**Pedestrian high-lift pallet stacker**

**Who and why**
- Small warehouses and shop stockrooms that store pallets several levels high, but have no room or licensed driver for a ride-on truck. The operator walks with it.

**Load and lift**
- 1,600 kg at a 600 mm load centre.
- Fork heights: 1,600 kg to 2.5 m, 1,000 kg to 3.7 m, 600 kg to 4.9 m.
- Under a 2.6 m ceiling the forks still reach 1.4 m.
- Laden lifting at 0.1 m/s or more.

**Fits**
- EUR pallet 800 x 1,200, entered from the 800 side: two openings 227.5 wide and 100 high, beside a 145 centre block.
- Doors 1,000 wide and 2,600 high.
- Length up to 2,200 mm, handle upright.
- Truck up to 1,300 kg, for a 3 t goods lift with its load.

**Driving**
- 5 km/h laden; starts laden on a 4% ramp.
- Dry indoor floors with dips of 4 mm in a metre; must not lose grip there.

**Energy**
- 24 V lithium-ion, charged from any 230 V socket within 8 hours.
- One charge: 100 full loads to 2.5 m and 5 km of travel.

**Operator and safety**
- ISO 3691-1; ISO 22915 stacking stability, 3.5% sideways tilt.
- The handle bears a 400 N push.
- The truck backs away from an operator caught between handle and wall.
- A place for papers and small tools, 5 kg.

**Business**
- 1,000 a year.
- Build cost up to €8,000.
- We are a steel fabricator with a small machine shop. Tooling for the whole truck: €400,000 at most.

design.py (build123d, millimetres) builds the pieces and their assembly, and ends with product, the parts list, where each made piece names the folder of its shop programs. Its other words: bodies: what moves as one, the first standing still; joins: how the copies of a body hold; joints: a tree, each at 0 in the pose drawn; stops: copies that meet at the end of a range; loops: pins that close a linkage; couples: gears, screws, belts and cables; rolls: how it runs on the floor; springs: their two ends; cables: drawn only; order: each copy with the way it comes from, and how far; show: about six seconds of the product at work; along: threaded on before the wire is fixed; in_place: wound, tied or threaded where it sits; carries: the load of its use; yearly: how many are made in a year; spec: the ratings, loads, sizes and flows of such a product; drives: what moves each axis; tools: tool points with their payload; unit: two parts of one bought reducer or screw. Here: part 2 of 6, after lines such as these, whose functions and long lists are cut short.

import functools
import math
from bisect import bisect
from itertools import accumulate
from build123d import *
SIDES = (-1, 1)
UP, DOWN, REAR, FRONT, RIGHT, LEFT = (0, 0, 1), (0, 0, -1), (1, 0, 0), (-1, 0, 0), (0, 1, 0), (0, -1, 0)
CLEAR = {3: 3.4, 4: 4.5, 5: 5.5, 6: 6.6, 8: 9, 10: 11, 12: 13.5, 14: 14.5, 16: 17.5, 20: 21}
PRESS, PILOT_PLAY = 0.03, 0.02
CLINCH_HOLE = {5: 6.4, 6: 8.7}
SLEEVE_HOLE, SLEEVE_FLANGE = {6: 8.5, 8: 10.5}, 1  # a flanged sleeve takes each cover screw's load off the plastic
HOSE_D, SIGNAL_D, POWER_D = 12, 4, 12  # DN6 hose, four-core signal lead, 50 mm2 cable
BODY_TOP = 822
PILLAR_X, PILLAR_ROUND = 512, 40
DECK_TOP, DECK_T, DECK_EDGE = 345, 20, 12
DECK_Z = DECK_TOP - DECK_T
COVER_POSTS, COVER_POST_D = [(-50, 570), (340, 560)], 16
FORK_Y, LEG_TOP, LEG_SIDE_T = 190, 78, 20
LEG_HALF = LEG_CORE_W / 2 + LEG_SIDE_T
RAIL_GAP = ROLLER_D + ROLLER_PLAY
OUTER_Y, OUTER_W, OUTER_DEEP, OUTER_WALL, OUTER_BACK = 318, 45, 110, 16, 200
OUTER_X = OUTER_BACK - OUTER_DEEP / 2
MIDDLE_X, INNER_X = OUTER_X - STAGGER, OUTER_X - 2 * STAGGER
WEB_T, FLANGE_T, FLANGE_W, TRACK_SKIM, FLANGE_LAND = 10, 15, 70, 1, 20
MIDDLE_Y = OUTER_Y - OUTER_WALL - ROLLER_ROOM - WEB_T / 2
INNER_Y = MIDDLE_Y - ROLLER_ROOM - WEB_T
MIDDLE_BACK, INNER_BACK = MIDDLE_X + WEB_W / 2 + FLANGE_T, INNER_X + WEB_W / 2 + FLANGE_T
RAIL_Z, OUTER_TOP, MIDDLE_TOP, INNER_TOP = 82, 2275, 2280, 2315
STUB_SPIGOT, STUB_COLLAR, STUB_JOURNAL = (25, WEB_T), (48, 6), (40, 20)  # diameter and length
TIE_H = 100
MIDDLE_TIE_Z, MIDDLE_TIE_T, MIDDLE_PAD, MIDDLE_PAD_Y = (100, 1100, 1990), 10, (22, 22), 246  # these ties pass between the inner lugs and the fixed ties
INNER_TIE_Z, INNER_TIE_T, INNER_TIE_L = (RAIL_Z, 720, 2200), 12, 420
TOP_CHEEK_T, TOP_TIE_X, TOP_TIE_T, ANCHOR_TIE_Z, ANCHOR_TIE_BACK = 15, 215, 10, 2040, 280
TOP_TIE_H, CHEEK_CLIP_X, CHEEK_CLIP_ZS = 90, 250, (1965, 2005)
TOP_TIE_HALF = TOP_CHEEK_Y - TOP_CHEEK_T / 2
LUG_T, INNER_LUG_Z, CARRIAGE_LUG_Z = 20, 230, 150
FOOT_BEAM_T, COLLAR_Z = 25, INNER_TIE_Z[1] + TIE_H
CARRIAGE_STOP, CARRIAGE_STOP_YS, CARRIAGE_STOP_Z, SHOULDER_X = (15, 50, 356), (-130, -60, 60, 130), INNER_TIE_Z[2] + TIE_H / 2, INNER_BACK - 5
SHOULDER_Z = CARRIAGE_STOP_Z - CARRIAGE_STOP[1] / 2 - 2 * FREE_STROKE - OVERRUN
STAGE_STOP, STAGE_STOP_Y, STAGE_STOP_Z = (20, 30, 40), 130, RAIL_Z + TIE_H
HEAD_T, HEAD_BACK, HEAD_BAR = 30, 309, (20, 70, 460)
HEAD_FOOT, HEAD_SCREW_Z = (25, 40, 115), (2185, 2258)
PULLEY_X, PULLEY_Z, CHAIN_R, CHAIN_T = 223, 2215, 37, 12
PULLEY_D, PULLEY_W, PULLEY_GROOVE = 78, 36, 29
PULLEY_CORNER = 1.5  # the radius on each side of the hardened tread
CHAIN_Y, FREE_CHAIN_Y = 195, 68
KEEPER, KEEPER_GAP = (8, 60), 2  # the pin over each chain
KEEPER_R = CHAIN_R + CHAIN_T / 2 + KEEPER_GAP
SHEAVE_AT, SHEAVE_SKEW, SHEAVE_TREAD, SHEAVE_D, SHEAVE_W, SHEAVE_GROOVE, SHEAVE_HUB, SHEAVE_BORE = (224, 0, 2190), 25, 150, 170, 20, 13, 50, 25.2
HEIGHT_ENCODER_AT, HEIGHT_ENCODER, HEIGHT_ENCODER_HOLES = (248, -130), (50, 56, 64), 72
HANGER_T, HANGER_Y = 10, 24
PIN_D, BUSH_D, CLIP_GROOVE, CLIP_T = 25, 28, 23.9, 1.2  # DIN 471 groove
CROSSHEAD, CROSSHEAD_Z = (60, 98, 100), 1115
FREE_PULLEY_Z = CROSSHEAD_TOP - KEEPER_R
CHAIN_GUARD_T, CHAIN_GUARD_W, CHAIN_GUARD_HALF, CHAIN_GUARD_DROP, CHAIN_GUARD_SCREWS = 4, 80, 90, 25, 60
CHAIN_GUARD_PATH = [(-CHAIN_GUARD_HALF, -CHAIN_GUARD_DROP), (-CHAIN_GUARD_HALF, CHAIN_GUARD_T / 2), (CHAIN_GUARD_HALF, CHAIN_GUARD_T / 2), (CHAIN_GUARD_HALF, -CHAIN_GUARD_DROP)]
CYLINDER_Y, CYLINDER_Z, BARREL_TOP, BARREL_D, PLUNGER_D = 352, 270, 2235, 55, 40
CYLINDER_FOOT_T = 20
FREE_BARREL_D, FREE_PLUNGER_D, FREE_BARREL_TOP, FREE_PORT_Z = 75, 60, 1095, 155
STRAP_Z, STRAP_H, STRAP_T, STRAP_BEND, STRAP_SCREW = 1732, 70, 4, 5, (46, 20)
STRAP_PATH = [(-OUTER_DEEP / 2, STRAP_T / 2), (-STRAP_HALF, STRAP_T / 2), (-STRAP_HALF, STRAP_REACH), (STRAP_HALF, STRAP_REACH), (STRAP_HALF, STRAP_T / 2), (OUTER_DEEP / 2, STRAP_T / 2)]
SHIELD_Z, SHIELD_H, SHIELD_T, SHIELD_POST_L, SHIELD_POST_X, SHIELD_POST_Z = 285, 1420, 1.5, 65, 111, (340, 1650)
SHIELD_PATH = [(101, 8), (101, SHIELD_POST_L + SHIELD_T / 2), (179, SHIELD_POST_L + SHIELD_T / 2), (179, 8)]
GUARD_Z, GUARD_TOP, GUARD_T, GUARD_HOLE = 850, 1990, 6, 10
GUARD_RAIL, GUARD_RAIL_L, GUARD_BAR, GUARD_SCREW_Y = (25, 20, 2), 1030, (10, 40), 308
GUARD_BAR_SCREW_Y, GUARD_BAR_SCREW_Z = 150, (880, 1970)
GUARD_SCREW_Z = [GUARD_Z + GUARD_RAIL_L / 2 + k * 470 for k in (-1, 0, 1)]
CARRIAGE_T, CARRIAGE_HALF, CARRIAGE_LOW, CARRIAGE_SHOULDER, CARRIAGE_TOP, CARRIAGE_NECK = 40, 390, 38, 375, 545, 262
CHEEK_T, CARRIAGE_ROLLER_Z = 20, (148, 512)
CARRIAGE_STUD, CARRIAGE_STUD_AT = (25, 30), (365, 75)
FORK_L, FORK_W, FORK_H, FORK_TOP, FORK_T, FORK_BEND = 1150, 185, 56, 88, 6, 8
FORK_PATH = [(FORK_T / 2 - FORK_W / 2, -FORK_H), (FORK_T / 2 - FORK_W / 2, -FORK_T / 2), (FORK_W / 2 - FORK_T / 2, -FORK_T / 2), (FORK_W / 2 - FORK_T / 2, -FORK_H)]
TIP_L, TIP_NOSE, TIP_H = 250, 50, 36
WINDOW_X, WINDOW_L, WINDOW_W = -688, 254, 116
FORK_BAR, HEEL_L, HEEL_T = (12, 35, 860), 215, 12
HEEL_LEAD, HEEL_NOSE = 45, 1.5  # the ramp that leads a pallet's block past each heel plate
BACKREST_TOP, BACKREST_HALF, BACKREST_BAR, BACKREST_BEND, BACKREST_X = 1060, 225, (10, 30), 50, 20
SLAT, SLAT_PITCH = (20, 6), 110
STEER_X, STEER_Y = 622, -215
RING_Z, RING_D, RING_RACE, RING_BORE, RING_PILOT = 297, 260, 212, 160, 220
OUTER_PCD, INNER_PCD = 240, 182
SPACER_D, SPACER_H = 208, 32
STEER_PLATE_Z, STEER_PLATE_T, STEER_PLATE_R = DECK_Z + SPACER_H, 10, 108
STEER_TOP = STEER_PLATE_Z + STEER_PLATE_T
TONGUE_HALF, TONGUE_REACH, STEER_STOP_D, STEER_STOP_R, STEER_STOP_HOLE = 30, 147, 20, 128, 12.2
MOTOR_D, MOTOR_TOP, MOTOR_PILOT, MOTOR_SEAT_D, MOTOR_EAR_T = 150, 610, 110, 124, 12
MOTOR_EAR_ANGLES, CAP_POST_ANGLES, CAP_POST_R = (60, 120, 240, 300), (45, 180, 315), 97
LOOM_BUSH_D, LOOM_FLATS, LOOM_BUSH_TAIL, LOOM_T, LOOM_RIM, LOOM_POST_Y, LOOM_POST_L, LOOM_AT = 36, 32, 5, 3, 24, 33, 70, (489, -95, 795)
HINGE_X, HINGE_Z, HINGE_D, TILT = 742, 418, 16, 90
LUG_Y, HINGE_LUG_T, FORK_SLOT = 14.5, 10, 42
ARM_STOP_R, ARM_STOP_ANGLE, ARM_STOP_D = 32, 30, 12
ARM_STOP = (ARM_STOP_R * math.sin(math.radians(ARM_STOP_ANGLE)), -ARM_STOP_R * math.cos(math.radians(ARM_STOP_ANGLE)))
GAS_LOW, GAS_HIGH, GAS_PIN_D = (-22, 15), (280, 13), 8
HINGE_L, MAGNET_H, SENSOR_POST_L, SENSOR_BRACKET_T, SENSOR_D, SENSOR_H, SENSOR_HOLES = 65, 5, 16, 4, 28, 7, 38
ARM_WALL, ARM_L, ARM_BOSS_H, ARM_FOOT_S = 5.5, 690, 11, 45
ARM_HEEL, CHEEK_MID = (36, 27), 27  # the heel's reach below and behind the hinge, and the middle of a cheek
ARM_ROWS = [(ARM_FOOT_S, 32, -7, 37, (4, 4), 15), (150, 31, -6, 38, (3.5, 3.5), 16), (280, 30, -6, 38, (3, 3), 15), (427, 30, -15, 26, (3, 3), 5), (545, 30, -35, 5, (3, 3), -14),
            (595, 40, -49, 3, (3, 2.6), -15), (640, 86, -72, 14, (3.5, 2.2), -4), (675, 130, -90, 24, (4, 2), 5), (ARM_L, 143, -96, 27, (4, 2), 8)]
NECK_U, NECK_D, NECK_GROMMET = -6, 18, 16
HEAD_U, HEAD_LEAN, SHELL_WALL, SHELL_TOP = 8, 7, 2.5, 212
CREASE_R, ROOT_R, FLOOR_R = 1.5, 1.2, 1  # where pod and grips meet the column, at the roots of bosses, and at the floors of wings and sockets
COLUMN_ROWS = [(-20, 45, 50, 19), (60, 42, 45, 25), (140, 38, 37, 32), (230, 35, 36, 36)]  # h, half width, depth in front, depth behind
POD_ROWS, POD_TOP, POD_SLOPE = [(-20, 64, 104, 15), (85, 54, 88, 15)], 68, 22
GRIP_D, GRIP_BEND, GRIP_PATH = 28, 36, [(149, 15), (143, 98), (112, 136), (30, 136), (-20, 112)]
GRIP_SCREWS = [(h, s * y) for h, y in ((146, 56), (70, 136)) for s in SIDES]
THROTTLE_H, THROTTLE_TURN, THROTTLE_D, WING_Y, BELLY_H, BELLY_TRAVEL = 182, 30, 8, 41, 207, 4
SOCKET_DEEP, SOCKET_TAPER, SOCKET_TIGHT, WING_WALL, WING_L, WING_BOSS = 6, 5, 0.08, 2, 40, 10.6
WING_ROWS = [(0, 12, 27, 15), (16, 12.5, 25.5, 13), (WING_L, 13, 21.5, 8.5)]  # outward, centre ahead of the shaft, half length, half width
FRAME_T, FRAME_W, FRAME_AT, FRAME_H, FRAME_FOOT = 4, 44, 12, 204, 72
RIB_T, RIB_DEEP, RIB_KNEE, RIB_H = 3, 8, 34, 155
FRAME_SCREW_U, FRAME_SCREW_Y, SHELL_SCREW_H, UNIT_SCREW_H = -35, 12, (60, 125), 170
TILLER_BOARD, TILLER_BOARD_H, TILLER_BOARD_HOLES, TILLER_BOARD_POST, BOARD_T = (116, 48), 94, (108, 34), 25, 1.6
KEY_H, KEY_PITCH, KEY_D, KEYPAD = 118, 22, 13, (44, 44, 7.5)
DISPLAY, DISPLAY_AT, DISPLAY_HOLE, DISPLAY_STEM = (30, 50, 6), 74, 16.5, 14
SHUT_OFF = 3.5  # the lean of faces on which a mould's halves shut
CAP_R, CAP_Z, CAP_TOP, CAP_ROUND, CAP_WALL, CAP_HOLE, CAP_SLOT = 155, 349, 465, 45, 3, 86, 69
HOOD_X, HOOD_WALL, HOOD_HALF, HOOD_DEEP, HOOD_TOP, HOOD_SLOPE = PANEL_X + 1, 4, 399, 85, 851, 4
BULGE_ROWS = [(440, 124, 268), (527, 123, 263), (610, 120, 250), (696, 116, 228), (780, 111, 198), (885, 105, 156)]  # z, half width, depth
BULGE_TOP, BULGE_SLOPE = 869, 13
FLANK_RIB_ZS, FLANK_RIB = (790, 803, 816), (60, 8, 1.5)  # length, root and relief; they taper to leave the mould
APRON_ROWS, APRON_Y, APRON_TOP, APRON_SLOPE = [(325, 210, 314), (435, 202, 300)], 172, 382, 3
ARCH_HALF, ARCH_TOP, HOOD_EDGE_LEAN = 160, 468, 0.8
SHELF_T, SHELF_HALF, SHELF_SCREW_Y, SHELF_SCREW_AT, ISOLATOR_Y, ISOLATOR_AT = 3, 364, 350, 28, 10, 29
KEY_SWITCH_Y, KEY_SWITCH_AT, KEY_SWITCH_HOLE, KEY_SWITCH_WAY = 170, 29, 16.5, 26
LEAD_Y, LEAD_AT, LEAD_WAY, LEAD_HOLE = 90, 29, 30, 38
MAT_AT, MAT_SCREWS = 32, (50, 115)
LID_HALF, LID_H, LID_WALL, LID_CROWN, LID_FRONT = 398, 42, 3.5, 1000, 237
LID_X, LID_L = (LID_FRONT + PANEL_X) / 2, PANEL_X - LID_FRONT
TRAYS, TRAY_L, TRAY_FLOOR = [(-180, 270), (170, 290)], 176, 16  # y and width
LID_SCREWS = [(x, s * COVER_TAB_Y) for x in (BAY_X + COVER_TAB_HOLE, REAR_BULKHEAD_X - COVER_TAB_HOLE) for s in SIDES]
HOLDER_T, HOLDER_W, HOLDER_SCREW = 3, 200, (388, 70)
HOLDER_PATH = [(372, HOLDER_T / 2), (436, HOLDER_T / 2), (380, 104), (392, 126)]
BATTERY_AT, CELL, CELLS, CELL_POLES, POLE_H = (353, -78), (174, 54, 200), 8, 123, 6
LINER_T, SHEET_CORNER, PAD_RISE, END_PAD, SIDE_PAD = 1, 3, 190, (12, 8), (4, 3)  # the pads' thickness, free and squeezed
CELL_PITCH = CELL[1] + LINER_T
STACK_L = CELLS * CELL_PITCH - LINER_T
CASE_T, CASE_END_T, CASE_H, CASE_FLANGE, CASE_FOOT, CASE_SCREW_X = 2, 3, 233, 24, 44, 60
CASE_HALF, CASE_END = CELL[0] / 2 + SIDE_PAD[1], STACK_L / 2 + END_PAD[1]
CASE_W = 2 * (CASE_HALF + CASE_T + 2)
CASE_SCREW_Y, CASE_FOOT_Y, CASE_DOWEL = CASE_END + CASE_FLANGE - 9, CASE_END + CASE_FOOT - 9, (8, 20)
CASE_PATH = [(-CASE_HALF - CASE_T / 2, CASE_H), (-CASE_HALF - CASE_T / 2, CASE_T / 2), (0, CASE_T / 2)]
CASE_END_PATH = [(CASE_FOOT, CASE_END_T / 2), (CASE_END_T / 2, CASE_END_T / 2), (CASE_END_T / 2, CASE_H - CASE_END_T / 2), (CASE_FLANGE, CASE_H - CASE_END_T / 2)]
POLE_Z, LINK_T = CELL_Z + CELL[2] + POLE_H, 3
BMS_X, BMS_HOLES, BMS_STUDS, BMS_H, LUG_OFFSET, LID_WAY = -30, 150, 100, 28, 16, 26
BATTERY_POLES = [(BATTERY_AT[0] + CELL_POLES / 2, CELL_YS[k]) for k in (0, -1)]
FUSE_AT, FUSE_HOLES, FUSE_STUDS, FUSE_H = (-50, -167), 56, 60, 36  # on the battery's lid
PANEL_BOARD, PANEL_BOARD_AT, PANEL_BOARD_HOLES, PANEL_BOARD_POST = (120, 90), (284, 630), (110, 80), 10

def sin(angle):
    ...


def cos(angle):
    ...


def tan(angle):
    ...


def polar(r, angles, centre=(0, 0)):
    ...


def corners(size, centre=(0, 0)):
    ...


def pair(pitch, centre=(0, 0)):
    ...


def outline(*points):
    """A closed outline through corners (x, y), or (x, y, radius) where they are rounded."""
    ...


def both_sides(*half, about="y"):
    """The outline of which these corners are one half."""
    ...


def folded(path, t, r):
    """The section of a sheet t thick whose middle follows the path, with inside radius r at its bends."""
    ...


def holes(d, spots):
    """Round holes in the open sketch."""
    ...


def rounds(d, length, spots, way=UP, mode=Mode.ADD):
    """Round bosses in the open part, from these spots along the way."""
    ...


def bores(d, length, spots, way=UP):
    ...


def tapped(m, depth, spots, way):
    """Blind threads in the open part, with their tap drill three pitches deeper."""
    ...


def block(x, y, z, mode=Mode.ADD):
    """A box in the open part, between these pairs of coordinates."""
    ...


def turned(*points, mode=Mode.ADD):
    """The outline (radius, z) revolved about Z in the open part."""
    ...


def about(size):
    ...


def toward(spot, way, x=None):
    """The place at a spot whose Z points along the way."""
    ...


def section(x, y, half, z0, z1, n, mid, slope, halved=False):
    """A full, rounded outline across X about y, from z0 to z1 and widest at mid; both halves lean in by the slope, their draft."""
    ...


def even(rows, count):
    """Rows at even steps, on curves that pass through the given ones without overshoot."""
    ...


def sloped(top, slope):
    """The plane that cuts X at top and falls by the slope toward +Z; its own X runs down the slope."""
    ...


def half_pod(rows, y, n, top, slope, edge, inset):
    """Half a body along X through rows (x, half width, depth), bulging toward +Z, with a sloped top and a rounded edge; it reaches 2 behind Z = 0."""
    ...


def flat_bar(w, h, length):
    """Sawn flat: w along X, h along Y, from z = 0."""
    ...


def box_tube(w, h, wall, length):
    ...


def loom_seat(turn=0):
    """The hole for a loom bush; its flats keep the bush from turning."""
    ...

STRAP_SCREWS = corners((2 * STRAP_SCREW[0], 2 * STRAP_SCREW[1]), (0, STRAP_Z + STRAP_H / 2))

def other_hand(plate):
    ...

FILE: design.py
def make_top_cheek():
    with BuildPart() as cheek:
        extrude(outline((0, -150), (ANCHOR_TIE_BACK - OUTER_BACK, -100, 10), (ANCHOR_TIE_BACK - OUTER_BACK, 30, 5), (TOP_TIE_X - OUTER_BACK - 4, 30, 5), (0, 0)), amount=TOP_CHEEK_T / 2, both=True)
        bores(5, TOP_CHEEK_T, [(CHEEK_CLIP_X - OUTER_BACK, z - ANCHOR_TIE_Z, -TOP_CHEEK_T / 2) for z in CHEEK_CLIP_ZS])
    return cheek.part


def cross_bar(t, high, length, d, ys, z=0):
    """Sawn flat that lies across the truck, with holes of diameter d through its thickness; it is centred but for X, which starts at its front."""
    with BuildPart() as bar:
        block((0, t), about(length), about(high))
        bores(d, t, [(0, y, z) for y in ys], REAR)
    return bar.part


TOP_TIE_Z, GUARD_BAR_YS = ANCHOR_TIE_Z - TOP_TIE_H / 2, (-GUARD_BAR_SCREW_Y, GUARD_BAR_SCREW_Y)


def make_top_tie():
    return cross_bar(TOP_TIE_T, TOP_TIE_H, 2 * TOP_TIE_HALF, 6, GUARD_BAR_YS, GUARD_BAR_SCREW_Z[1] - TOP_TIE_Z)


HOSE_R = (SHEAVE_TREAD + HOSE_D) / 2
HOSE_REAR, HOSE_FRONT = polar(HOSE_R, (90 - SHEAVE_SKEW, 270 - SHEAVE_SKEW), SHEAVE_AT)
HEIGHT_SCREWS = [(HEIGHT_ENCODER_AT[0], HEIGHT_ENCODER_AT[1] + s * HEIGHT_ENCODER_HOLES / 2) for s in SIDES]


def make_anchor_tie():
    with BuildPart() as tie:
        with BuildSketch():
            add(both_sides((TOP_TIE_X, TOP_TIE_HALF), (ANCHOR_TIE_BACK, TOP_TIE_HALF), about="x"))
            holes(CLEAR[14], [*((PULLEY_X + CHAIN_R, s * CHAIN_Y) for s in SIDES), HOSE_REAR])
            holes(4, HEIGHT_SCREWS)
        extrude(amount=LUG_T)
    return tie.part


def make_cylinder_foot():
    reach = CYLINDER_Y - OUTER_Y
    with BuildPart() as foot:
        with BuildSketch():
            add(both_sides((37, 0), (37, 2 * reach, 25)))
            holes(CLEAR[20], [(0, reach)])
        extrude(amount=CYLINDER_FOOT_T)
    return foot.part


def make_middle_pad():
    return flat_bar(*MIDDLE_PAD, TIE_H)


MIDDLE_TIE_L = 2 * MIDDLE_PAD_Y + MIDDLE_PAD[1] + 12


def make_middle_tie():
    return flat_bar(MIDDLE_TIE_T, TIE_H, MIDDLE_TIE_L)


def make_inner_tie():
    return flat_bar(INNER_TIE_T, TIE_H, INNER_TIE_L)


def make_inner_foot_tie():
    """The elbow of the free-lift hose goes through it."""
    return cross_bar(INNER_TIE_T, TIE_H, INNER_TIE_L, CLEAR[14], [HOSE_FRONT[1]], FREE_PORT_Z - INNER_TIE_Z[0] - TIE_H / 2)


def make_inner_top_tie():
    return cross_bar(INNER_TIE_T, TIE_H, INNER_TIE_L, 10, CARRIAGE_STOP_YS)


def make_carriage_stop():
    """Screwed on once the carriage is in; the shoulders of the cheeks meet it."""
    return cross_bar(*CARRIAGE_STOP, CLEAR[10], CARRIAGE_STOP_YS)


def make_stage_stop():
    return flat_bar(*STAGE_STOP)


def make_foot_beam():
    """Between the inner webs; the free-lift cylinder stands on it."""
    front, back, web, flange = 2 - RAIL_GAP / 2, INNER_BACK - INNER_X, INNER_Y - WEB_T / 2, INNER_Y - FLANGE_W / 2 - 1
    with BuildPart() as beam:
        with BuildSketch():
            add(both_sides((front, flange - 8), (front + 8, flange), (front + 8, web), (-front - 8, web), (-front - 8, flange, 4), (back, flange), about="x"))
            holes(CLEAR[16], [(0, 0)])
        extrude(amount=FOOT_BEAM_T)
    return beam.part


def make_cylinder_collar():
    """Steadies the free-lift cylinder and takes the fixed ends of its chains."""
    back = INNER_BACK - INNER_X + INNER_TIE_T - 5
    with BuildPart() as collar:
        with BuildSketch():
            add(both_sides((-50, 50, 49), (15, 50, 6), (15, 92, 12), (back, 92), about="x"))
            holes(FREE_BARREL_D + 0.6, [(0, 0)])
            holes(CLEAR[14], [(CHAIN_R, s * FREE_CHAIN_Y) for s in SIDES])
        extrude(amount=LUG_T)
    return collar.part


def anchor_lug(reach, rim, wide):
    with BuildPart() as lug:
        with BuildSketch():
            add(both_sides((0, wide / 2), (reach + rim, wide / 2, 12), about="x"))
            holes(CLEAR[14], [(reach, 0)])
        extrude(amount=LUG_T)
    return lug.part


def make_inner_lug():
    return anchor_lug(PULLEY_X - CHAIN_R - INNER_BACK, 13, 46)


def make_carriage_lug():
    return anchor_lug(INNER_X - CHAIN_R - CARRIAGE_T, 17, 36)


def make_head_plate():
    """Lies on the middle rails; the main cylinders push under its ears."""
    with BuildPart() as plate:
        with BuildSketch():
            add(both_sides((MIDDLE_BACK, MIDDLE_Y - WEB_T / 2, 25), (108, MIDDLE_Y - WEB_T / 2, 5), (108, 386, 35), (190, 386, 35), (HEAD_BACK, 240, 60), about="x"))
            holes(CLEAR[12], [(OUTER_X, s * CYLINDER_Y) for s in SIDES])
        extrude(amount=HEAD_T)
        tapped(6, 15, [HEIGHT_ENCODER_AT], UP)
    return plate.part


HEAD_BAR_X = PULLEY_X + PULLEY_D / 2 + 13


def make_head_bar():
    return flat_bar(*HEAD_BAR)


def make_head_foot():
    t, w, high = HEAD_FOOT
    with BuildPart() as foot:
        block((0, t), about(w), (-high, 0))
        bores(CLEAR[12], t, [(0, 0, z - MIDDLE_TOP) for z in HEAD_SCREW_Z], REAR)
    return foot.part


def make_pulley_hanger():
    front, back, top = MIDDLE_BACK + 2 - PULLEY_X, HEAD_BAR_X - PULLEY_X, MIDDLE_TOP - PULLEY_Z
    with BuildPart() as hanger:
        with BuildSketch():
            add(outline((front, top), (front, -30, 28), (22, -30, 28), (back, 0), (back, top)))
            holes(PIN_D, [(0, 0)])
            holes(KEEPER[0] - 0.02, [(0, KEEPER_R + KEEPER[0] / 2)])
        extrude(amount=HANGER_T / 2, both=True)
    return hanger.part


def make_sheave_hanger():
    with BuildPart() as hanger:
        with BuildSketch():
            add(both_sides((SHEAVE_HUB / 2, -SHEAVE_HUB / 2, 20), (SHEAVE_HUB / 2, MIDDLE_TOP - SHEAVE_AT[2])))
            holes(PIN_D, [(0, 0)])
        extrude(amount=HANGER_T / 2, both=True)
    return hanger.part


def make_hose_sheave():
    """Runs on its pin without a bush; the head plate, close over its rim, keeps the hose in the round groove."""
    rim, hub, bore, w, g = SHEAVE_D / 2, SHEAVE_HUB / 2, SHEAVE_BORE / 2, SHEAVE_W / 2, SHEAVE_GROOVE / 2
    half = [(bore, PULLEY_W / 2 - 0.5), (bore + 0.5, PULLEY_W / 2), (hub, PULLEY_W / 2), (hub, w), (rim - 1, w), (rim, w - 1)]
    with BuildPart() as sheave:
        with BuildSketch(Plane.XZ):
            add(both_sides(*half, about="x"))
            with Locations((SHEAVE_TREAD / 2 + 2 * g, 0)):
                SlotOverall(4 * g, 2 * g, mode=Mode.SUBTRACT)
        revolve(axis=Axis.Z)
    return sheave.part


def make_pulley():
    rim, tread, bore, w, g = PULLEY_D / 2, CHAIN_R - CHAIN_T / 2, BUSH_D / 2, PULLEY_W / 2, PULLEY_GROOVE / 2
    with BuildPart() as pulley:
        turned((bore + 0.5, -w), (rim - 0.5, -w), (rim, 0.5 - w), (rim, -g), (tread, -g, PULLEY_CORNER), (tread, g, PULLEY_CORNER),
               (rim, g), (rim, w - 0.5), (rim - 0.5, w), (bore + 0.5, w), (bore, w - 0.5), (bore, 0.5 - w))
    return pulley.part


PIN_R, PIN_GRIP, AXLE_GRIP = (PIN_D - 0.06) / 2, 2 * HANGER_Y + HANGER_T + 0.6, FREE_CHAIN_Y + PULLEY_W / 2 + 0.3


def clip_end(z):
    """The end of a pin beyond z: circlip groove, land and lead-in."""
    return [(PIN_R, z), (CLIP_GROOVE / 2, z), (CLIP_GROOVE / 2, z + CLIP_T + 0.1), (PIN_R, z + CLIP_T + 0.1), (PIN_R, z + 4), (PIN_R - 1, z + 5), (0, z + 5)]


def make_pulley_pin():
    with BuildPart() as pin:
        turned((0, -4), (14.5, -4), (15, -3.5), (15, 0), (PIN_R, 0), *clip_end(PIN_GRIP))
    return pin.part


def make_crosshead_axle():
    with BuildPart() as axle:
        turned(*[(r, -z) for r, z in reversed(clip_end(AXLE_GRIP))], *clip_end(AXLE_GRIP))
    return axle.part


def make_crosshead():
    with BuildPart() as head:
        block(about(CROSSHEAD[0]), about(CROSSHEAD[1]), (0, CROSSHEAD[2]))
        bores(PIN_D, CROSSHEAD[1], [(0, -CROSSHEAD[1] / 2, FREE_PULLEY_Z - CROSSHEAD_Z)], RIGHT)
        tapped(20, 24, [(0, 0, 0)], UP)
        tapped(8, 14, [(0, s * CHAIN_GUARD_SCREWS / 2, CROSSHEAD[2]) for s in SIDES], DOWN)
    return head.part


def make_chain_guard():
    """Lies close over the crosshead's pulleys and turns down outside them, so that a slack chain stays on; drawn in (y, z)."""
    with BuildPart() as guard:
        extrude(folded(CHAIN_GUARD_PATH, CHAIN_GUARD_T, CHAIN_GUARD_T), amount=CHAIN_GUARD_W / 2, both=True)
        bores(CLEAR[8], CHAIN_GUARD_T, pair(CHAIN_GUARD_SCREWS), RIGHT)
    return guard.part


def make_cylinder_strap():
    with BuildPart() as strap:
        extrude(folded(STRAP_PATH, STRAP_T, STRAP_BEND), amount=STRAP_H)
        bores(CLEAR[6], STRAP_T, [(u, 0, z - STRAP_Z) for u, z in STRAP_SCREWS], RIGHT)
    return strap.part


def make_cylinder_shield():
    """Drawn in (x, outward) about the middle of its height, so that one piece serves both sides."""
    with BuildPart() as shield:
        extrude(folded(SHIELD_PATH, SHIELD_T, SHIELD_T), amount=SHIELD_H / 2, both=True)
        bores(CLEAR[6], SHIELD_T, [(SHIELD_POST_X, SHIELD_POST_L, z - SHIELD_Z - SHIELD_H / 2) for z in SHIELD_POST_Z], RIGHT)
    return shield.part


def make_guard_rail():
    with BuildPart() as rail:
        add(box_tube(*GUARD_RAIL, GUARD_RAIL_L))
        bores(CLEAR[6], GUARD_RAIL[0], [(-GUARD_RAIL[0] / 2, 0, z - GUARD_Z) for z in GUARD_SCREW_Z], REAR)
    return rail.part


def make_guard_bar():
    return cross_bar(*GUARD_BAR, 2 * GUARD_SCREW_Y - GUARD_RAIL[1], 6, GUARD_BAR_YS)


GUARD_SCREWS = [(s * GUARD_SCREW_Y, z) for s in SIDES for z in GUARD_SCREW_Z] + [(y, z) for z in GUARD_BAR_SCREW_Z for y in GUARD_BAR_YS]


def make_mast_guard():
    """Its top runs up between the top cheeks, out of a hand's reach."""
    wide, narrow, step, top = OUTER_Y + 3, TOP_TIE_HALF - 3, GUARD_RAIL_L + 5, GUARD_TOP - GUARD_Z
    with BuildPart() as guard:
        with BuildSketch():
            add(both_sides((wide, 0, 12), (wide, step, 12), (narrow, step, 12), (narrow, top, 12)))
            holes(GUARD_HOLE, [(y, z - GUARD_Z) for y, z in GUARD_SCREWS])
        extrude(amount=GUARD_T)
    return guard.part


# ---------------------------------------------------------------- carriage and forks


def make_carriage_plate():
    notch, top = LEG_HALF + 4, LEG_TOP + 4
    with BuildPart() as plate:
        with BuildSketch():
            add(both_sides((FORK_Y - notch, CARRIAGE_LOW), (FORK_Y - notch, top, 3), (FORK_Y + notch, top, 3), (FORK_Y + notch, CARRIAGE_LOW), (CARRIAGE_HALF, CARRIAGE_LOW, 10),
                           (CARRIAGE_HALF, CARRIAGE_SHOULDER, 25), (CARRIAGE_NECK, CARRIAGE_SHOULDER + 15, 25), (CARRIAGE_NECK, CARRIAGE_TOP, 20)))
            with Locations((0, 345)):
                RectangleRounded(264, 300, 30, mode=Mode.SUBTRACT)
            with Locations(*pair(560, (0, 245))):
                RectangleRounded(140, 180, 30, mode=Mode.SUBTRACT)
        extrude(amount=CARRIAGE_T)
    return plate.part


def make_carriage_cheek():
    low, high = CARRIAGE_ROLLER_Z
    with BuildPart() as cheek:
        with BuildSketch():
            add(outline((CARRIAGE_T, low - 38), (SHOULDER_X, low - 38, 30), (SHOULDER_X, SHOULDER_Z), (INNER_X + 35, SHOULDER_Z, 2), (INNER_X + 35, high + 35, 30), (CARRIAGE_T, high + 35)))
            holes(STUB_SPIGOT[0] + 0.2, [(INNER_X, z) for z in CARRIAGE_ROLLER_Z])
        extrude(amount=CHEEK_T / 2, both=True)
    return cheek.part


def make_carriage_stud():
    with BuildPart() as stud:
        rounds(*CARRIAGE_STUD, [(0, 0)])
    return stud.part


def make_fork():
    """Inverted channel: X across, Y up from its top, Z toward the tip. The load wheels show in its window."""
    with BuildPart() as fork:
        extrude(folded(FORK_PATH, FORK_T, FORK_BEND), amount=FORK_L - TIP_L)
        with BuildSketch(Plane.XZ), Locations((0, -WINDOW_X)):
            RectangleRounded(WINDOW_W, WINDOW_L, 18)
        extrude(amount=FORK_T, mode=Mode.SUBTRACT)
    return fork.part


def tip_plan(inset, run_on):
    """The tip from above: flanks that leave the channel tangent, and a round nose."""
    w, reach = FORK_W / 2, TIP_L - TIP_NOSE
    flank = (reach**2 + w**2 - TIP_NOSE**2) / (2 * (w - TIP_NOSE))
    a = math.degrees(math.asin(reach / (flank - TIP_NOSE)))
    x, y = reach + (TIP_NOSE - inset) * sin(a), (TIP_NOSE - inset) * cos(a)
    with BuildSketch() as plan:
        with BuildLine():
            Polyline((0, inset - w), (-run_on, inset - w), (-run_on, w - inset), (0, w - inset))
            RadiusArc((0, w - inset), (x, y), flank - inset)
            ThreePointArc((x, y), (TIP_L - inset, 0), (x, -y))
            RadiusArc((x, -y), (0, inset - w), flank - inset)
        make_face()
    return plan.sketch


def tip_body(inset, run_on=30, deep=FORK_H + 10):
    with BuildPart() as body:
        extrude(Pos(0, 0, -inset) * tip_plan(inset, run_on), amount=deep - inset, dir=DOWN)
        fillet([e for e in body.edges().group_by(Axis.Z)[-1] if e.center().X > 1 - run_on], FORK_BEND + FORK_T - inset)
    return body.part


def make_fork_tip():
    with BuildPart() as tip:
        add(tip_body(0))
        add(tip_body(FORK_T), mode=Mode.SUBTRACT)
        extrude(Plane.XZ * outline((0, 1), (0, -FORK_H), (TIP_L + 1, -TIP_H), (TIP_L + 1, 1)), amount=FORK_W, both=True, mode=Mode.INTERSECT)
    return tip.part


def make_fork_bar():
    return flat_bar(*FORK_BAR)


def make_heel_plate():
    """For a fork's left flank: its outer face, +Z, is ramped at the front."""
    t = HEEL_T / 2
    with BuildPart() as plate:
        extrude(outline((0, 0), (0, FORK_H - 2), (25 - HEEL_L, FORK_H - 4, 20), (-HEEL_L, 28, 12), (-HEEL_L, 6, 5)), amount=t, both=True)
        extrude(Plane.XZ * outline((-HEEL_L, HEEL_NOSE - t), (HEEL_LEAD - HEEL_L, t), (-HEEL_L, t)), amount=FORK_H, both=True, mode=Mode.SUBTRACT)
    return plate.part


def make_right_heel_plate():
    return other_hand(make_heel_plate())


BACKREST_H = BACKREST_TOP - CARRIAGE_TOP - BACKREST_BAR[0] / 2
BACKREST_PATH = [(-BACKREST_HALF, 0), (-BACKREST_HALF, BACKREST_H), (BACKREST_HALF, BACKREST_H), (BACKREST_HALF, 0)]


def make_backrest_hoop():
    with BuildPart() as hoop:
        extrude(folded(BACKREST_PATH, BACKREST_BAR[0], BACKREST_BEND - BACKREST_BAR[0] / 2), amount=BACKREST_BAR[1] / 2, both=True)
    return hoop.part


def make_backrest_slat():
    return flat_bar(*SLAT, BACKREST_H - BACKREST_BAR[0] / 2)


# ---------------------------------------------------------------- steering

INNER_BOLT_ANGLES = range(30, 360, 60)


def make_steering_spacer():
    """Its spigot pilots in the ball ring."""
    r, bore, pilot = SPACER_D / 2, RING_BORE / 2 - 6, (RING_BORE - PILOT_PLAY) / 2
    with BuildPart() as spacer:
        turned((bore, -4), (pilot - 0.5, -4), (pilot, -3.5), (pilot, 0), (r - 0.5, 0), (r, 0.5), (r, SPACER_H), (bore, SPACER_H))
        bores(CLEAR[8], SPACER_H, polar(INNER_PCD / 2, INNER_BOLT_ANGLES))
    return spacer.part


def make_steering_plate():
    """Carries the motor, which the gearbox centres through its hole; its tongue bears the tiller lugs and meets the steering stops."""
    with BuildPart() as plate:
        with BuildSketch():
            Circle(STEER_PLATE_R)
            add(both_sides((0, TONGUE_HALF), (TONGUE_REACH, TONGUE_HALF, 8), about="x"))
            holes(MOTOR_SEAT_D + 2, [(0, 0)])
            holes(CLEAR[8], polar(INNER_PCD / 2, INNER_BOLT_ANGLES))
            holes(8, polar(INNER_PCD / 2, MOTOR_EAR_ANGLES))
            holes(6, polar(CAP_POST_R, CAP_POST_ANGLES))
        extrude(amount=STEER_PLATE_T)
    return plate.part


def make_hinge_lug():
    """Drawn in (u, s) about the tiller hinge."""
    base = STEER_TOP - HINGE_Z
    with BuildPart() as lug:
        with BuildSketch():
            add(outline((-40, base), (22, base), (33, -14, 20), (14, 29, 22), (-40, 29, 10)))
            holes(HINGE_D + 2, [(0, 0)])
            holes(ARM_STOP_D - 0.02, [ARM_STOP[::-1]])
            holes(GAS_PIN_D - 0.02, [GAS_LOW[::-1]])
            holes(4, SENSOR_POSTS)
        extrude(amount=HINGE_LUG_T / 2, both=True)
    return lug.part


SENSOR_POSTS, SENSOR_SCREWS = pair(24, (0, -44)), [(0, s * SENSOR_HOLES / 2) for s in SIDES]

def make_sensor_bracket():
    """Stands on two posts outside the arm's cheek and holds the angle sensor on the hinge's axis; drawn in (u, s)."""
    with BuildPart() as bracket:
        with BuildSketch():
            add(both_sides((18, -50, 4), (18, 8, 20), (7, SENSOR_HOLES / 2 + 6, 5)))
            holes(18, [(0, 0)])
            holes(4, SENSOR_SCREWS)
            holes(CLEAR[4], SENSOR_POSTS)
        extrude(amount=SENSOR_BRACKET_T)
    return bracket.part


LOOM_POSTS = [(0, s * LOOM_POST_Y) for s in SIDES]


def make_loom_plate():
    """Bridges the encoder and holds the loom's turning bush."""
    with BuildPart() as plate:
        with BuildSketch():
            Circle(LOOM_RIM)
            SlotCenterToCenter(2 * LOOM_POST_Y, 16, rotation=90)
            add(loom_seat(), mode=Mode.SUBTRACT)
            holes(CLEAR[6], LOOM_POSTS)
        extrude(amount=LOOM_T)
    return plate.part


def frame_spot(h, w):
    """(u, s) of a point of the head, from where its parting meets the arm's end."""
    return (w * cos(HEAD_LEAN) - h * sin(HEAD_LEAN), w * sin(HEAD_LEAN) + h * cos(HEAD_LEAN))


FRAME_MID = FRAME_AT + FRAME_T / 2
FRAME_PATH = [(-FRAME_FOOT, FRAME_T / 2), frame_spot((FRAME_T / 2 - FRAME_MID * sin(HEAD_LEAN)) / cos(HEAD_LEAN), FRAME_MID), frame_spot(FRAME_H, FRAME_MID)]


def make_head_frame():
    """The spine inside the tiller head."""
    with BuildPart() as frame:
        extrude(folded(FRAME_PATH, FRAME_T, FRAME_T), amount=FRAME_W / 2, both=True)
        bores(CLEAR[6], FRAME_T, [(FRAME_SCREW_U, 0, s * FRAME_SCREW_Y) for s in SIDES], RIGHT)
        bores(NECK_GROMMET, FRAME_T, [(NECK_U - HEAD_U, 0, 0)], RIGHT)
        for d, spots in ((4, [(h, 0) for h in SHELL_SCREW_H]), (3, corners(TILLER_BOARD_HOLES, (TILLER_BOARD_H, 0))), (CLEAR[4], [(UNIT_SCREW_H, s * FRAME_SCREW_Y) for s in SIDES])):
            bores(d, FRAME_T + 2, [(*frame_spot(h, FRAME_AT - 1), y) for h, y in spots], (*frame_spot(0, 1), 0))
    return frame.part


def make_head_rib():
    """One on each edge of the frame makes a channel of it, to bear the operator's pull."""
    back = FRAME_AT + FRAME_T / 2
    with BuildPart() as rib:
        extrude(outline((-FRAME_FOOT, 1), (back, 1, 8), frame_spot(RIB_H, back), frame_spot(RIB_H, FRAME_AT - 8), (*frame_spot(RIB_KNEE, -RIB_DEEP), 20), (-FRAME_FOOT, 10)), amount=RIB_T / 2, both=True)
    return rib.part


def make_document_holder():
    with BuildPart() as holder:
        extrude(folded(HOLDER_PATH, HOLDER_T, 4), amount=HOLDER_W / 2, both=True)
        bores(CLINCH_HOLE[5], HOLDER_T, [(HOLDER_SCREW[0], 0, s * HOLDER_SCREW[1]) for s in SIDES], RIGHT)
    return holder.part


# ---------------------------------------------------------------- battery and boards


def make_battery_side():
    """One wall and half the bottom of the case."""
    with BuildPart() as side:
        extrude(folded(CASE_PATH, CASE_T, CASE_T), amount=CASE_END, both=True)
    return side.part


def make_battery_end():
    """Its lower flange drops over a dowel and screws to the bay floor; its upper flange takes the lid and a lifting eye."""
    foot, flange = CASE_FOOT_Y - CASE_END, CASE_SCREW_Y - CASE_END
    with BuildPart() as end:
        extrude(folded(CASE_END_PATH, CASE_END_T, CASE_END_T), amount=CASE_W / 2, both=True)
        bores(CLEAR[8], CASE_END_T, [(foot, 0, k * CASE_SCREW_X) for k in (-1, 0, 1)], RIGHT)
        bores(CLINCH_HOLE[5], CASE_END_T, [(flange, CASE_H, s * CASE_SCREW_X / 2) for s in SIDES], LEFT)
        bores(CLINCH_HOLE[6], CASE_END_T, [(flange, CASE_H, 0)], LEFT)
    return end.part


def make_battery_lid():
    with BuildPart() as lid:
        with BuildSketch():
            RectangleRounded(CASE_W, 2 * (CASE_END + CASE_FLANGE), 5)
            holes(CLEAR[5], corners((CASE_SCREW_X, 2 * CASE_SCREW_Y)))
            holes(CLEAR[6], [(0, s * CASE_SCREW_Y) for s in SIDES])
            holes(LID_WAY, [(x - LUG_OFFSET - BATTERY_AT[0], y - BATTERY_AT[1]) for x, y in BATTERY_POLES])
            holes(CLINCH_HOLE[5], [*((BMS_X, s * BMS_HOLES / 2) for s in SIDES), *pair(FUSE_HOLES, FUSE_AT)])
        extrude(amount=CASE_END_T)
    return lid.part


def cut_sheet(w, h, t):
    with BuildPart() as sheet:
        with BuildSketch():
            RectangleRounded(w, h, SHEET_CORNER)
        extrude(amount=t)
    return sheet.part


def make_case_liner():
    return cut_sheet(CELL[0], STACK_L, LINER_T)


def make_cell_separator():
    """Self-adhesive; it keeps the live cans apart."""
    return cut_sheet(CELL[0] - 2, CELL[2] - 2, LINER_T)


def make_end_pad():
    """The two take up the cells' tolerance and swelling, and keep the stack pressed."""
    return cut_sheet(CELL[0] - 4, PAD_RISE, END_PAD[0])


def make_side_pad():
    return cut_sheet(STACK_L - 10, PAD_RISE, SIDE_PAD[0])


def make_cell_link():
    with BuildPart() as link:
        with BuildSketch():
            SlotCenterToCenter(CELL_PITCH, 22)
            holes(CLEAR[6], pair(CELL_PITCH))
        extrude(amount=LINK_T)
    return link.part


PAD_H = 40  # squeezed to 30


def make_cell_pad():
    """Holds the cells down under the lid."""
    with BuildPart() as pad:
        block((-15, 15), about(STACK_L - 10), (0, PAD_H))
    return pad.part


def bare_board(size, pitch):
    with BuildPart() as board:
        with BuildSketch():
            RectangleRounded(*size, 2)
            holes(3.2, corners(pitch))
        extrude(amount=BOARD_T)
    return board.part


def make_tiller_board():
    return bare_board(TILLER_BOARD, TILLER_BOARD_HOLES)


def make_distribution_board():
    return bare_board(PANEL_BOARD, PANEL_BOARD_HOLES)


# ---------------------------------------------------------------- tiller


def arm_rows(inset=0):
    rows = [(s, half, front, rear, *n, mid) for s, half, front, rear, n, mid in ARM_ROWS]
    rows = even(rows, 30)
    near = [(rows[max(k - 1, 0)], rows[min(k + 1, len(rows) - 1)]) for k in range(len(rows))]
    steep = [[math.hypot(1, (b[i] - a[i]) / (b[0] - a[0])) for i in (1, 2, 3)] for a, b in near]
    return [(r[0], r[1] - inset * k[0], r[2] + inset * k[1], r[3] - inset * k[2], (r[4], r[5]), r[6], k[0]) for r, k in zip(rows, steep)]


@functools.cache
def arm_body(inset):
    return Solid.make_loft([section(s, 0, half, front, rear, n, mid, tan(2.5) * steep) for s, half, front, rear, n, mid, steep in arm_rows(inset)])


def arm_stop_face(turn, side, r):
    """A point (s, u) of the cheek's face that meets the stop pin when the arm has tilted by that turn."""
    a = ARM_STOP_ANGLE - turn
    return (r * sin(a) + side * ARM_STOP_D / 2 * cos(a), -r * cos(a) + side * ARM_STOP_D / 2 * sin(a))


ARM_SCREWS = [(ARM_L, s * FRAME_SCREW_Y, HEAD_U + FRAME_SCREW_U) for s in SIDES]


@functools.cache
def arm_room():
    with BuildPart() as room:
        add(arm_body(ARM_WALL))
        split(bisect_by=Plane.YZ.offset(ARM_L - ARM_WALL), keep=Keep.BOTTOM)
        bores(13, ARM_BOSS_H, ARM_SCREWS, FRONT)
    return room.part


@functools.cache
def tiller_casting():
    """Hollow: X up the arm, Z rearward. Two cheeks at its foot straddle the lugs."""
    foot, room = ARM_ROWS[0], arm_room()
    with BuildPart() as arm:
        add(arm_body(0))
        add(room, mode=Mode.SUBTRACT)
        cheek = outline((ARM_FOOT_S, foot[2] - 1), (*arm_stop_face(0, 1, 39), 2), (*arm_stop_face(0, 1, 22), 3), (-4, -24, 10), (*arm_stop_face(TILT, -1, 22), 3), (*arm_stop_face(TILT, -1, 39), 2),
                        (-ARM_HEEL[0], ARM_HEEL[1], ARM_HEEL[1]), (10, ARM_HEEL[1], 20), (32, foot[3] + 1, 20), (ARM_FOOT_S, foot[3] + 1))
        for s in SIDES:
            extrude(Plane.XZ.offset(s * FORK_SLOT / 2) * cheek, amount=s * (foot[1] + 1 - FORK_SLOT / 2))
        bores(NECK_D, ARM_WALL + 1, [(ARM_L, 0, NECK_U)], FRONT)
    return arm.part


def make_tiller_arm():
    with BuildPart() as arm:
        add(tiller_casting())
        bores(6, ARM_BOSS_H, ARM_SCREWS, FRONT)
        bores(HINGE_D - 0.02, 80, [(0, -40, 0)], RIGHT)
        bores(5, ARM_HEEL[1], [(0, -CHEEK_MID, 0)])
        bores(GAS_PIN_D - 0.02, 80, [(GAS_HIGH[0], -40, GAS_HIGH[1])], RIGHT)
    return arm.part


def head_seat(front):
    """The arm's end as a shell sees it."""
    return sloped(0, -HEAD_LEAN if front else HEAD_LEAN)


@functools.cache
def head_body(front, inset):
    """Column, display pod and both grips of one shell: X up, Z toward its outside."""
    column = [(h, half, fore if front else aft) for h, half, fore, aft in COLUMN_ROWS]
    pod = [(h, half, fore if front else aft) for h, half, fore, aft in POD_ROWS]
    with BuildPart() as grip:
        with BuildLine() as path:
            FilletPolyline(*GRIP_PATH, radius=GRIP_BEND)
        with BuildSketch(Plane(origin=path.line @ 0, x_dir=DOWN, z_dir=path.line % 0)):
            Circle(GRIP_D / 2 - inset)
        sweep()
    forms = [half_pod(column, 0, 3, SHELL_TOP, 3, 14, inset), half_pod(pod, 0, 2.5, POD_TOP, POD_SLOPE, 6, inset), grip.part, mirror(grip.part, Plane.XZ, mode=Mode.PRIVATE)]
    with BuildPart() as body:
        for form in forms:
            add(form)
        split(bisect_by=Plane.XY.offset(-1))
        fillet([e for e in new_edges(*forms, combined=body.part) if e.center().Z > 0], CREASE_R + inset)
    return body.part


def display_place():
    return sloped(POD_TOP, POD_SLOPE).location * Pos(DISPLAY_AT / cos(POD_SLOPE), 0)


def cones(d, z0, z1, spots, draft, mode=Mode.ADD):
    """Drafted bosses or pins in the open part: d across at z0, wider toward z1."""
    with Locations(*[(*spot, z0) for spot in spots]):
        Cone(d / 2, d / 2 + (z1 - z0) * tan(draft), z1 - z0, align=(Align.CENTER, Align.CENTER, Align.MIN), mode=mode)


KEYS = corners((KEY_PITCH, KEY_PITCH), (KEY_H, 0))
BOARD_DEEP = TILLER_BOARD_POST - FRAME_AT


@functools.cache
def shell_openings(front):
    """Key holes in the front shell, screw wells in the rear one."""
    with BuildPart() as pins:
        if front:
            cones(KEY_D + 0.6, BOARD_DEEP + BOARD_T + KEYPAD[2], 60, KEYS, 1)
        else:
            cones(7.4, 3, 40, GRIP_SCREWS, 1)
            rounds(3.9, 3, GRIP_SCREWS)
            cones(8.6, FRAME_AT + FRAME_T + 3, 45, [(h, 0) for h in SHELL_SCREW_H], 1)
            rounds(CLEAR[4], 3, [(h, 0, FRAME_AT + FRAME_T) for h in SHELL_SCREW_H])
    return pins.part


@functools.cache
def head_shell(front):
    with BuildPart() as bosses:
        if front:
            cones(7.5, 0, 12.6, GRIP_SCREWS, 1)
            cones(KEY_D + 4, BOARD_DEEP + BOARD_T + KEYPAD[2], 45, KEYS, 1)
        else:
            cones(11.4, 0, 20, GRIP_SCREWS, 1)
            cones(12.6, FRAME_AT + FRAME_T, 40, [(h, 0) for h in SHELL_SCREW_H], 1)
    with BuildPart() as room:
        add(head_body(front, SHELL_WALL))
        add(bosses.part, mode=Mode.SUBTRACT)
        fillet([e for e in room.edges(Select.NEW) if e.center().Z > 0], ROOT_R)
    with BuildPart() as shell:
        add(head_body(front, 0))
        split(bisect_by=Plane.XY)
        split(bisect_by=head_seat(front))
        add([room.part, shell_openings(front)], mode=Mode.SUBTRACT)
        bores(THROTTLE_D + 1, 100, [(THROTTLE_H, -50, 0)], RIGHT)
        bores(10, 20, [(SHELL_TOP - 10, 0, 0)], REAR)
        if front:
            cones(2.8, 0, 11, GRIP_SCREWS, -0.5, Mode.SUBTRACT)
    return shell.part


def make_front_shell():
    with BuildPart() as shell:
        add(head_shell(True))
        with Locations(display_place()):
            Cylinder(DISPLAY_HOLE / 2, 4 * SHELL_WALL, mode=Mode.SUBTRACT)
    return shell.part


def make_rear_shell():
    return head_shell(False)


def belly_body(inset):
    with BuildPart() as dome:
        with BuildSketch():
            RectangleRounded(79 - 2 * inset, 78 - 2 * inset, 26 - inset)
        extrude(amount=26 - inset, taper=2)
        fillet(dome.edges().group_by(Axis.Z)[-1], 18 - inset)
    return dome.part


def shaft_flats(tight=0):
    """The throttle shaft's and the belly plunger's section: round, with two flats."""
    with BuildSketch() as flats:
        Circle((THROTTLE_D - tight) / 2)
        Rectangle(THROTTLE_D, 6 - tight, mode=Mode.INTERSECT)
    return flats.sketch


def socket(mouth, floor):
    """The room of a press seat for a shaft's flats, cored on to a rounded floor."""
    seat = shaft_flats(SOCKET_TIGHT)
    with BuildPart() as room:
        extrude(Pos(0, 0, mouth) * seat, amount=SOCKET_DEEP)
        extrude(Pos(0, 0, mouth + SOCKET_DEEP) * seat, amount=floor - mouth - SOCKET_DEEP, taper=0.7)
        fillet(room.edges().group_by(Axis.Z)[-1], FLOOR_R)
    return room.part


def make_belly_button():
    with BuildPart() as button:
        add(belly_body(0))
        add(belly_body(SHELL_WALL), mode=Mode.SUBTRACT)
        cones(12, 12, 24, [(0, 0)], 1)
        fillet(button.edges(Select.NEW), ROOT_R)
        add(socket(12, 26 - SHELL_WALL), mode=Mode.SUBTRACT)
    return button.part


def wing_body(inset):
    """A teardrop that narrows outward into the thumb paddle."""
    with BuildPart() as wing:
        for z, x, long, wide in WING_ROWS:
            with BuildSketch(Plane.XY.offset(min(z, WING_L - inset))), Locations((x, 0)):
                Ellipse(long - inset, wide - inset)
        loft()
    return wing.part


def make_throttle_wing():
    with BuildPart() as wing:
        add(wing_body(0))
        fillet(wing.edges().group_by(Axis.Z)[-1], FLOOR_R + WING_WALL)
        with BuildPart(mode=Mode.SUBTRACT) as room:
            add(wing_body(WING_WALL))
            fillet(room.edges().group_by(Axis.Z)[-1], FLOOR_R)
            r, floor = WING_BOSS / 2, WING_L - WING_WALL
            turned((0, 0), (r, 0), (r + floor * tan(1), floor, FLOOR_R), (2 * r, floor), (2 * r, WING_L), (0, WING_L), mode=Mode.SUBTRACT)
        add(socket(0, WING_L - WING_WALL), mode=Mode.SUBTRACT)
    return wing.part


def keypad_room(inset):
    with BuildPart() as room:
        with BuildSketch():
            RectangleRounded(KEYPAD[0] - 2 * inset, KEYPAD[1] - 2 * inset, 6 - inset)
        extrude(amount=KEYPAD[2] - inset, taper=1)
        for spot in corners((KEY_PITCH, KEY_PITCH)):
            with Locations((*spot, 1)):
                Cone(KEY_D / 2 - inset, KEY_D / 2 - 0.4 - inset, 26 - inset, align=(Align.CENTER, Align.CENTER, Align.MIN))
    return room.part


def make_keypad():
    """Keys for lift, lower, horn and drive programme; a stem in each key stands over a switch of the board."""
    with BuildPart() as pad:
        add(keypad_room(0))
        fillet(pad.edges().group_by(Axis.Z)[-1], 2)
        add(keypad_room(2), mode=Mode.SUBTRACT)
        cones(3.5, 5.2, 26, corners((KEY_PITCH, KEY_PITCH)), 1)
    return pad.part


# ---------------------------------------------------------------- covers


def cap_body(inset):
    with BuildPart() as cap:
        high = CAP_TOP - CAP_Z
        turned((0, 0), (CAP_R - inset, 0), (CAP_R - inset - high * tan(1.5), high - inset, CAP_ROUND - inset), (0, high - inset))
    return cap.part


def cap_opening():
    """The hole for the motor and the slot in which the tiller tilts."""
    with BuildPart() as way:
        cones(2 * (CAP_HOLE - (CAP_TOP - CAP_Z) * tan(SHUT_OFF)), 0, 130, [(0, 0)], SHUT_OFF)
        extrude(Plane.YZ * both_sides((CAP_SLOT / 2, 0), (CAP_SLOT / 2 + 130 * tan(SHUT_OFF), 130)), amount=CAP_R + 20)
    return way.part


def make_steering_cap():
    with BuildPart() as cap:
        add(cap_body(0))
        add([cap_body(CAP_WALL), cap_opening()], mode=Mode.SUBTRACT)
        bores(SLEEVE_HOLE[6], CAP_TOP, polar(CAP_POST_R, CAP_POST_ANGLES))
    return cap.part


@functools.cache
def hood_body(inset):
    """Back panel, motor bulge and castor apron: X up from the floor, Y to the left, Z rearward."""
    deep, low = HOOD_DEEP - inset, DECK_TOP - 15
    with BuildPart() as panel:
        extrude(Plane.XZ * outline((low, -2), (HOOD_TOP - inset + 2 * tan(HOOD_SLOPE), -2), (HOOD_TOP - inset - deep * tan(HOOD_SLOPE), deep), (low, deep)), amount=HOOD_HALF, both=True)
        extrude(Plane.YZ * both_sides((HOOD_HALF - inset, -2), (HOOD_HALF - inset - (deep + 2) * tan(1), deep)), amount=HOOD_TOP + 10, mode=Mode.INTERSECT)
        fillet([e for e in panel.edges() if e.center().X > low + 1 and e.center().Z > 0], 26 - inset)
    with BuildPart() as hood:
        add(panel.part)
        add(half_pod(BULGE_ROWS, -STEER_Y, 2.6, BULGE_TOP, BULGE_SLOPE, 22, inset))
        add(half_pod(APRON_ROWS, -APRON_Y, 3, APRON_TOP, APRON_SLOPE, 12, inset))
    return hood.part


def hood_pillar():
    """The room of the chassis pillars, along which the cover's sides end."""
    with BuildPart() as pillar:
        edge = PILLAR_X + 1 - HOOD_X
        extrude(Plane.XZ * outline((DECK_Z - 80, -5), (BODY_TOP + 4, -5), (BODY_TOP + 1, edge, PILLAR_ROUND), (DECK_Z - 80, edge)), amount=HOOD_HALF + 80, both=True)
    return pillar.part


def hood_trim(lean=HOOD_EDGE_LEAN, short=0):
    """All below the cover's lower edge, with the arch over the steering cap; it starts short of that edge by so much, and opens rearward by the lean."""
    with BuildPart() as trim:
        extrude(Plane.XZ * outline((DECK_Z - 80, 0), (DECK_TOP - short, 0), (DECK_TOP - short + 400 * tan(lean), 400), (DECK_Z - 80, 400)), amount=HOOD_HALF + 80, both=True)
        with BuildSketch(), Locations((ARCH_TOP - 100, -STEER_Y)):
            RectangleRounded(200 - 2 * short, 2 * (ARCH_HALF - short), CAP_ROUND + 3 - short)
        extrude(amount=400, taper=-lean)
    return trim.part


def shelf_place(y, at):
    """A spot on the cover's top shelf, in the cover's own coordinates."""
    return sloped(HOOD_TOP, HOOD_SLOPE).location * Pos(at, y)


def mat_place(at):
    return sloped(BULGE_TOP, BULGE_SLOPE).location * Pos(at, STEER_Y)


def flank_ribs():
    """Three short ribs high on each flank of the bulge."""
    long, root, relief = FLANK_RIB
    near, far = HOOD_DEEP - 2, HOOD_DEEP + long
    with BuildPart() as ribs:
        for z in FLANK_RIB_ZS:
            extrude(Plane.XZ * outline((z, near), (z + root, near), (z + 3, far), (z + 1, far)), amount=HOOD_HALF, both=True)
        add(half_pod(BULGE_ROWS, -STEER_Y, 2.6, BULGE_TOP, BULGE_SLOPE, 22, -relief), mode=Mode.INTERSECT)
    return ribs.part


@functools.cache
def hood_moulding():
    with BuildPart() as hood:
        add([hood_body(0), flank_ribs()])
        split(bisect_by=Plane.XY)
        add(hood_body(HOOD_WALL), mode=Mode.SUBTRACT)
        add(hood_pillar(), mode=Mode.SUBTRACT)
        add(hood_trim(), mode=Mode.SUBTRACT)
        bores(SLEEVE_HOLE[8], 10, [(z, -y, HOOD_DEEP - 8) for y, z in COVER_POSTS])
        block((BULGE_TOP - 2, BULGE_TOP), (-STEER_Y - 8, 8 - STEER_Y), (0, 3))  # land for the gate
    return hood.part


HOOD_HOLES = [(shelf_place(s * SHELF_SCREW_Y, SHELF_SCREW_AT), SLEEVE_HOLE[6]) for s in SIDES] + [(shelf_place(ISOLATOR_Y, ISOLATOR_AT), 14), (shelf_place(LEAD_Y, LEAD_AT), LEAD_HOLE), (shelf_place(KEY_SWITCH_Y, KEY_SWITCH_AT), KEY_SWITCH_WAY)]
HOOD_HOLES += [(mat_place(at), CLEAR[5]) for at in MAT_SCREWS]


def make_motor_cover():
    with BuildPart() as hood:
        add(hood_moulding())
        for place, d in HOOD_HOLES:
            with Locations(place):
                Cylinder(d / 2, 3 * HOOD_WALL, mode=Mode.SUBTRACT)
    return hood.part


def make_cover_mat():
    with BuildPart() as mat:
        with BuildSketch():
            add(both_sides((MAT_AT, 76, 12), (100, 66, 90), (152, 30, 30), about="x"))
            holes(CLEAR[5], [(at, 0) for at in MAT_SCREWS])
        extrude(amount=4)
    return mat.part


@functools.cache
def lid_body(inset):
    """The top cover with its crown and two trays, about its middle."""
    with BuildPart() as lid:
        with BuildSketch():
            RectangleRounded(LID_L - 2 * inset, 2 * (LID_HALF - inset), 20 - inset)
        extrude(amount=LID_H + 5, taper=4)
        with Locations(toward((-30, 0, LID_H - LID_CROWN), RIGHT) * Rot(0, 0, 90)):
            Cylinder(LID_CROWN - inset, 1000, mode=Mode.INTERSECT)
        fillet([e for e in lid.edges() if e.bounding_box().min.Z > 5], 11 - inset)
        for y, wide in TRAYS:
            with BuildPart(mode=Mode.SUBTRACT) as tray:
                with BuildSketch(Plane.XY.offset(TRAY_FLOOR - inset)), Locations((0, y)):
                    RectangleRounded(TRAY_L + 2 * inset, wide + 2 * inset, 20 + inset)
                extrude(amount=LID_H, taper=-8)
                fillet(tray.edges().group_by(Axis.Z)[0], 4 + inset)
        cones(16 + 2 * inset, LID_WALL - inset, LID_H + 5, [(x - LID_X, y) for x, y in LID_SCREWS], 2, Mode.SUBTRACT)
    return lid.part


HOLDER_SCREWS = [(HOLDER_SCREW[0], TRAYS[0][0] + s * HOLDER_SCREW[1]) for s in SIDES]


def make_top_cover():
    with BuildPart() as lid:
        add(lid_body(0))
        add(lid_body(LID_WALL), mode=Mode.SUBTRACT)
        bores(SLEEVE_HOLE[6], LID_H, [(x - LID_X, y) for x, y in LID_SCREWS])
        bores(CLEAR[5], LID_H, [(x - LID_X, y) for x, y in HOLDER_SCREWS])
    return lid.part


# ---------------------------------------------------------------- standard parts

KEY_SIZE = {3: 2.5, 4: 3, 5: 4, 6: 5, 8: 6, 10: 8, 12: 10, 16: 14}
FLATS = {3: 5.5, 4: 7, 5: 8, 6: 10, 12: 18, 14: 21, 16: 24, 20: 30}


def hexagon(flats, z0, z1, mode=Mode.ADD):
    with BuildSketch(Plane.XY.offset(z0), mode=Mode.PRIVATE) as six:
        RegularPolygon(flats / 2, 6, major_radius=False)
    extrude(six.sketch, amount=z1 - z0, mode=mode)


def shank(m, length):
    return [(0, -length), (m / 2 - min(0.6, m / 8), -length), (m / 2, min(0.6, m / 8) - length), (m / 2, 0)]


@functools.cache
def make_cap_screw(m, length):
    r = {3: 5.5, 4: 7, 5: 8.5, 6: 10, 8: 13, 10: 16, 12: 18, 16: 24}[m] / 2
    with BuildPart() as screw:
        turned(*shank(m, length), (r, 0), (r, 0.9 * m), (r - 0.1 * m, m), (0, m))
        hexagon(KEY_SIZE[m], 0.45 * m, m, Mode.SUBTRACT)
    return screw.part


@functools.cache
def make_button_screw(m, length):
    r, high = {3: 5.7, 4: 7.6, 5: 9.5, 6: 10.5, 8: 14}[m] / 2, 0.55 * m
    with BuildPart() as screw:
        turned(*shank(m, length), (r, 0), (r, 0.3 * high), (0.5 * r, high, 0.2 * m), (0, high))
        hexagon(0.62 * m, 0.3 * high, high, Mode.SUBTRACT)
    return screw.part


@functools.cache
def make_hex_bolt(m, length):
    with BuildPart() as bolt:
        turned(*shank(m, length), (0, 0))
        hexagon(FLATS[m], 0, 0.625 * m)
    return bolt.part


def make_tapping_screw(d, length):
    with BuildPart() as screw:
        turned((0, -length), (0.1 * d, -length), (d / 2, 0.8 * d - length), (d / 2, 0), (0.94 * d, 0), (0.94 * d, 0.48 * d), (0.64 * d, 0.83 * d), (0, 0.83 * d))
    return screw.part


def make_countersunk_screw(m, length):
    with BuildPart() as screw:
        turned(*shank(m, length)[:-1], (m / 2, -0.62 * m), (1.12 * m, 0), (0, 0))
        hexagon(0.62 * m, -0.45 * m, 0, Mode.SUBTRACT)
    return screw.part
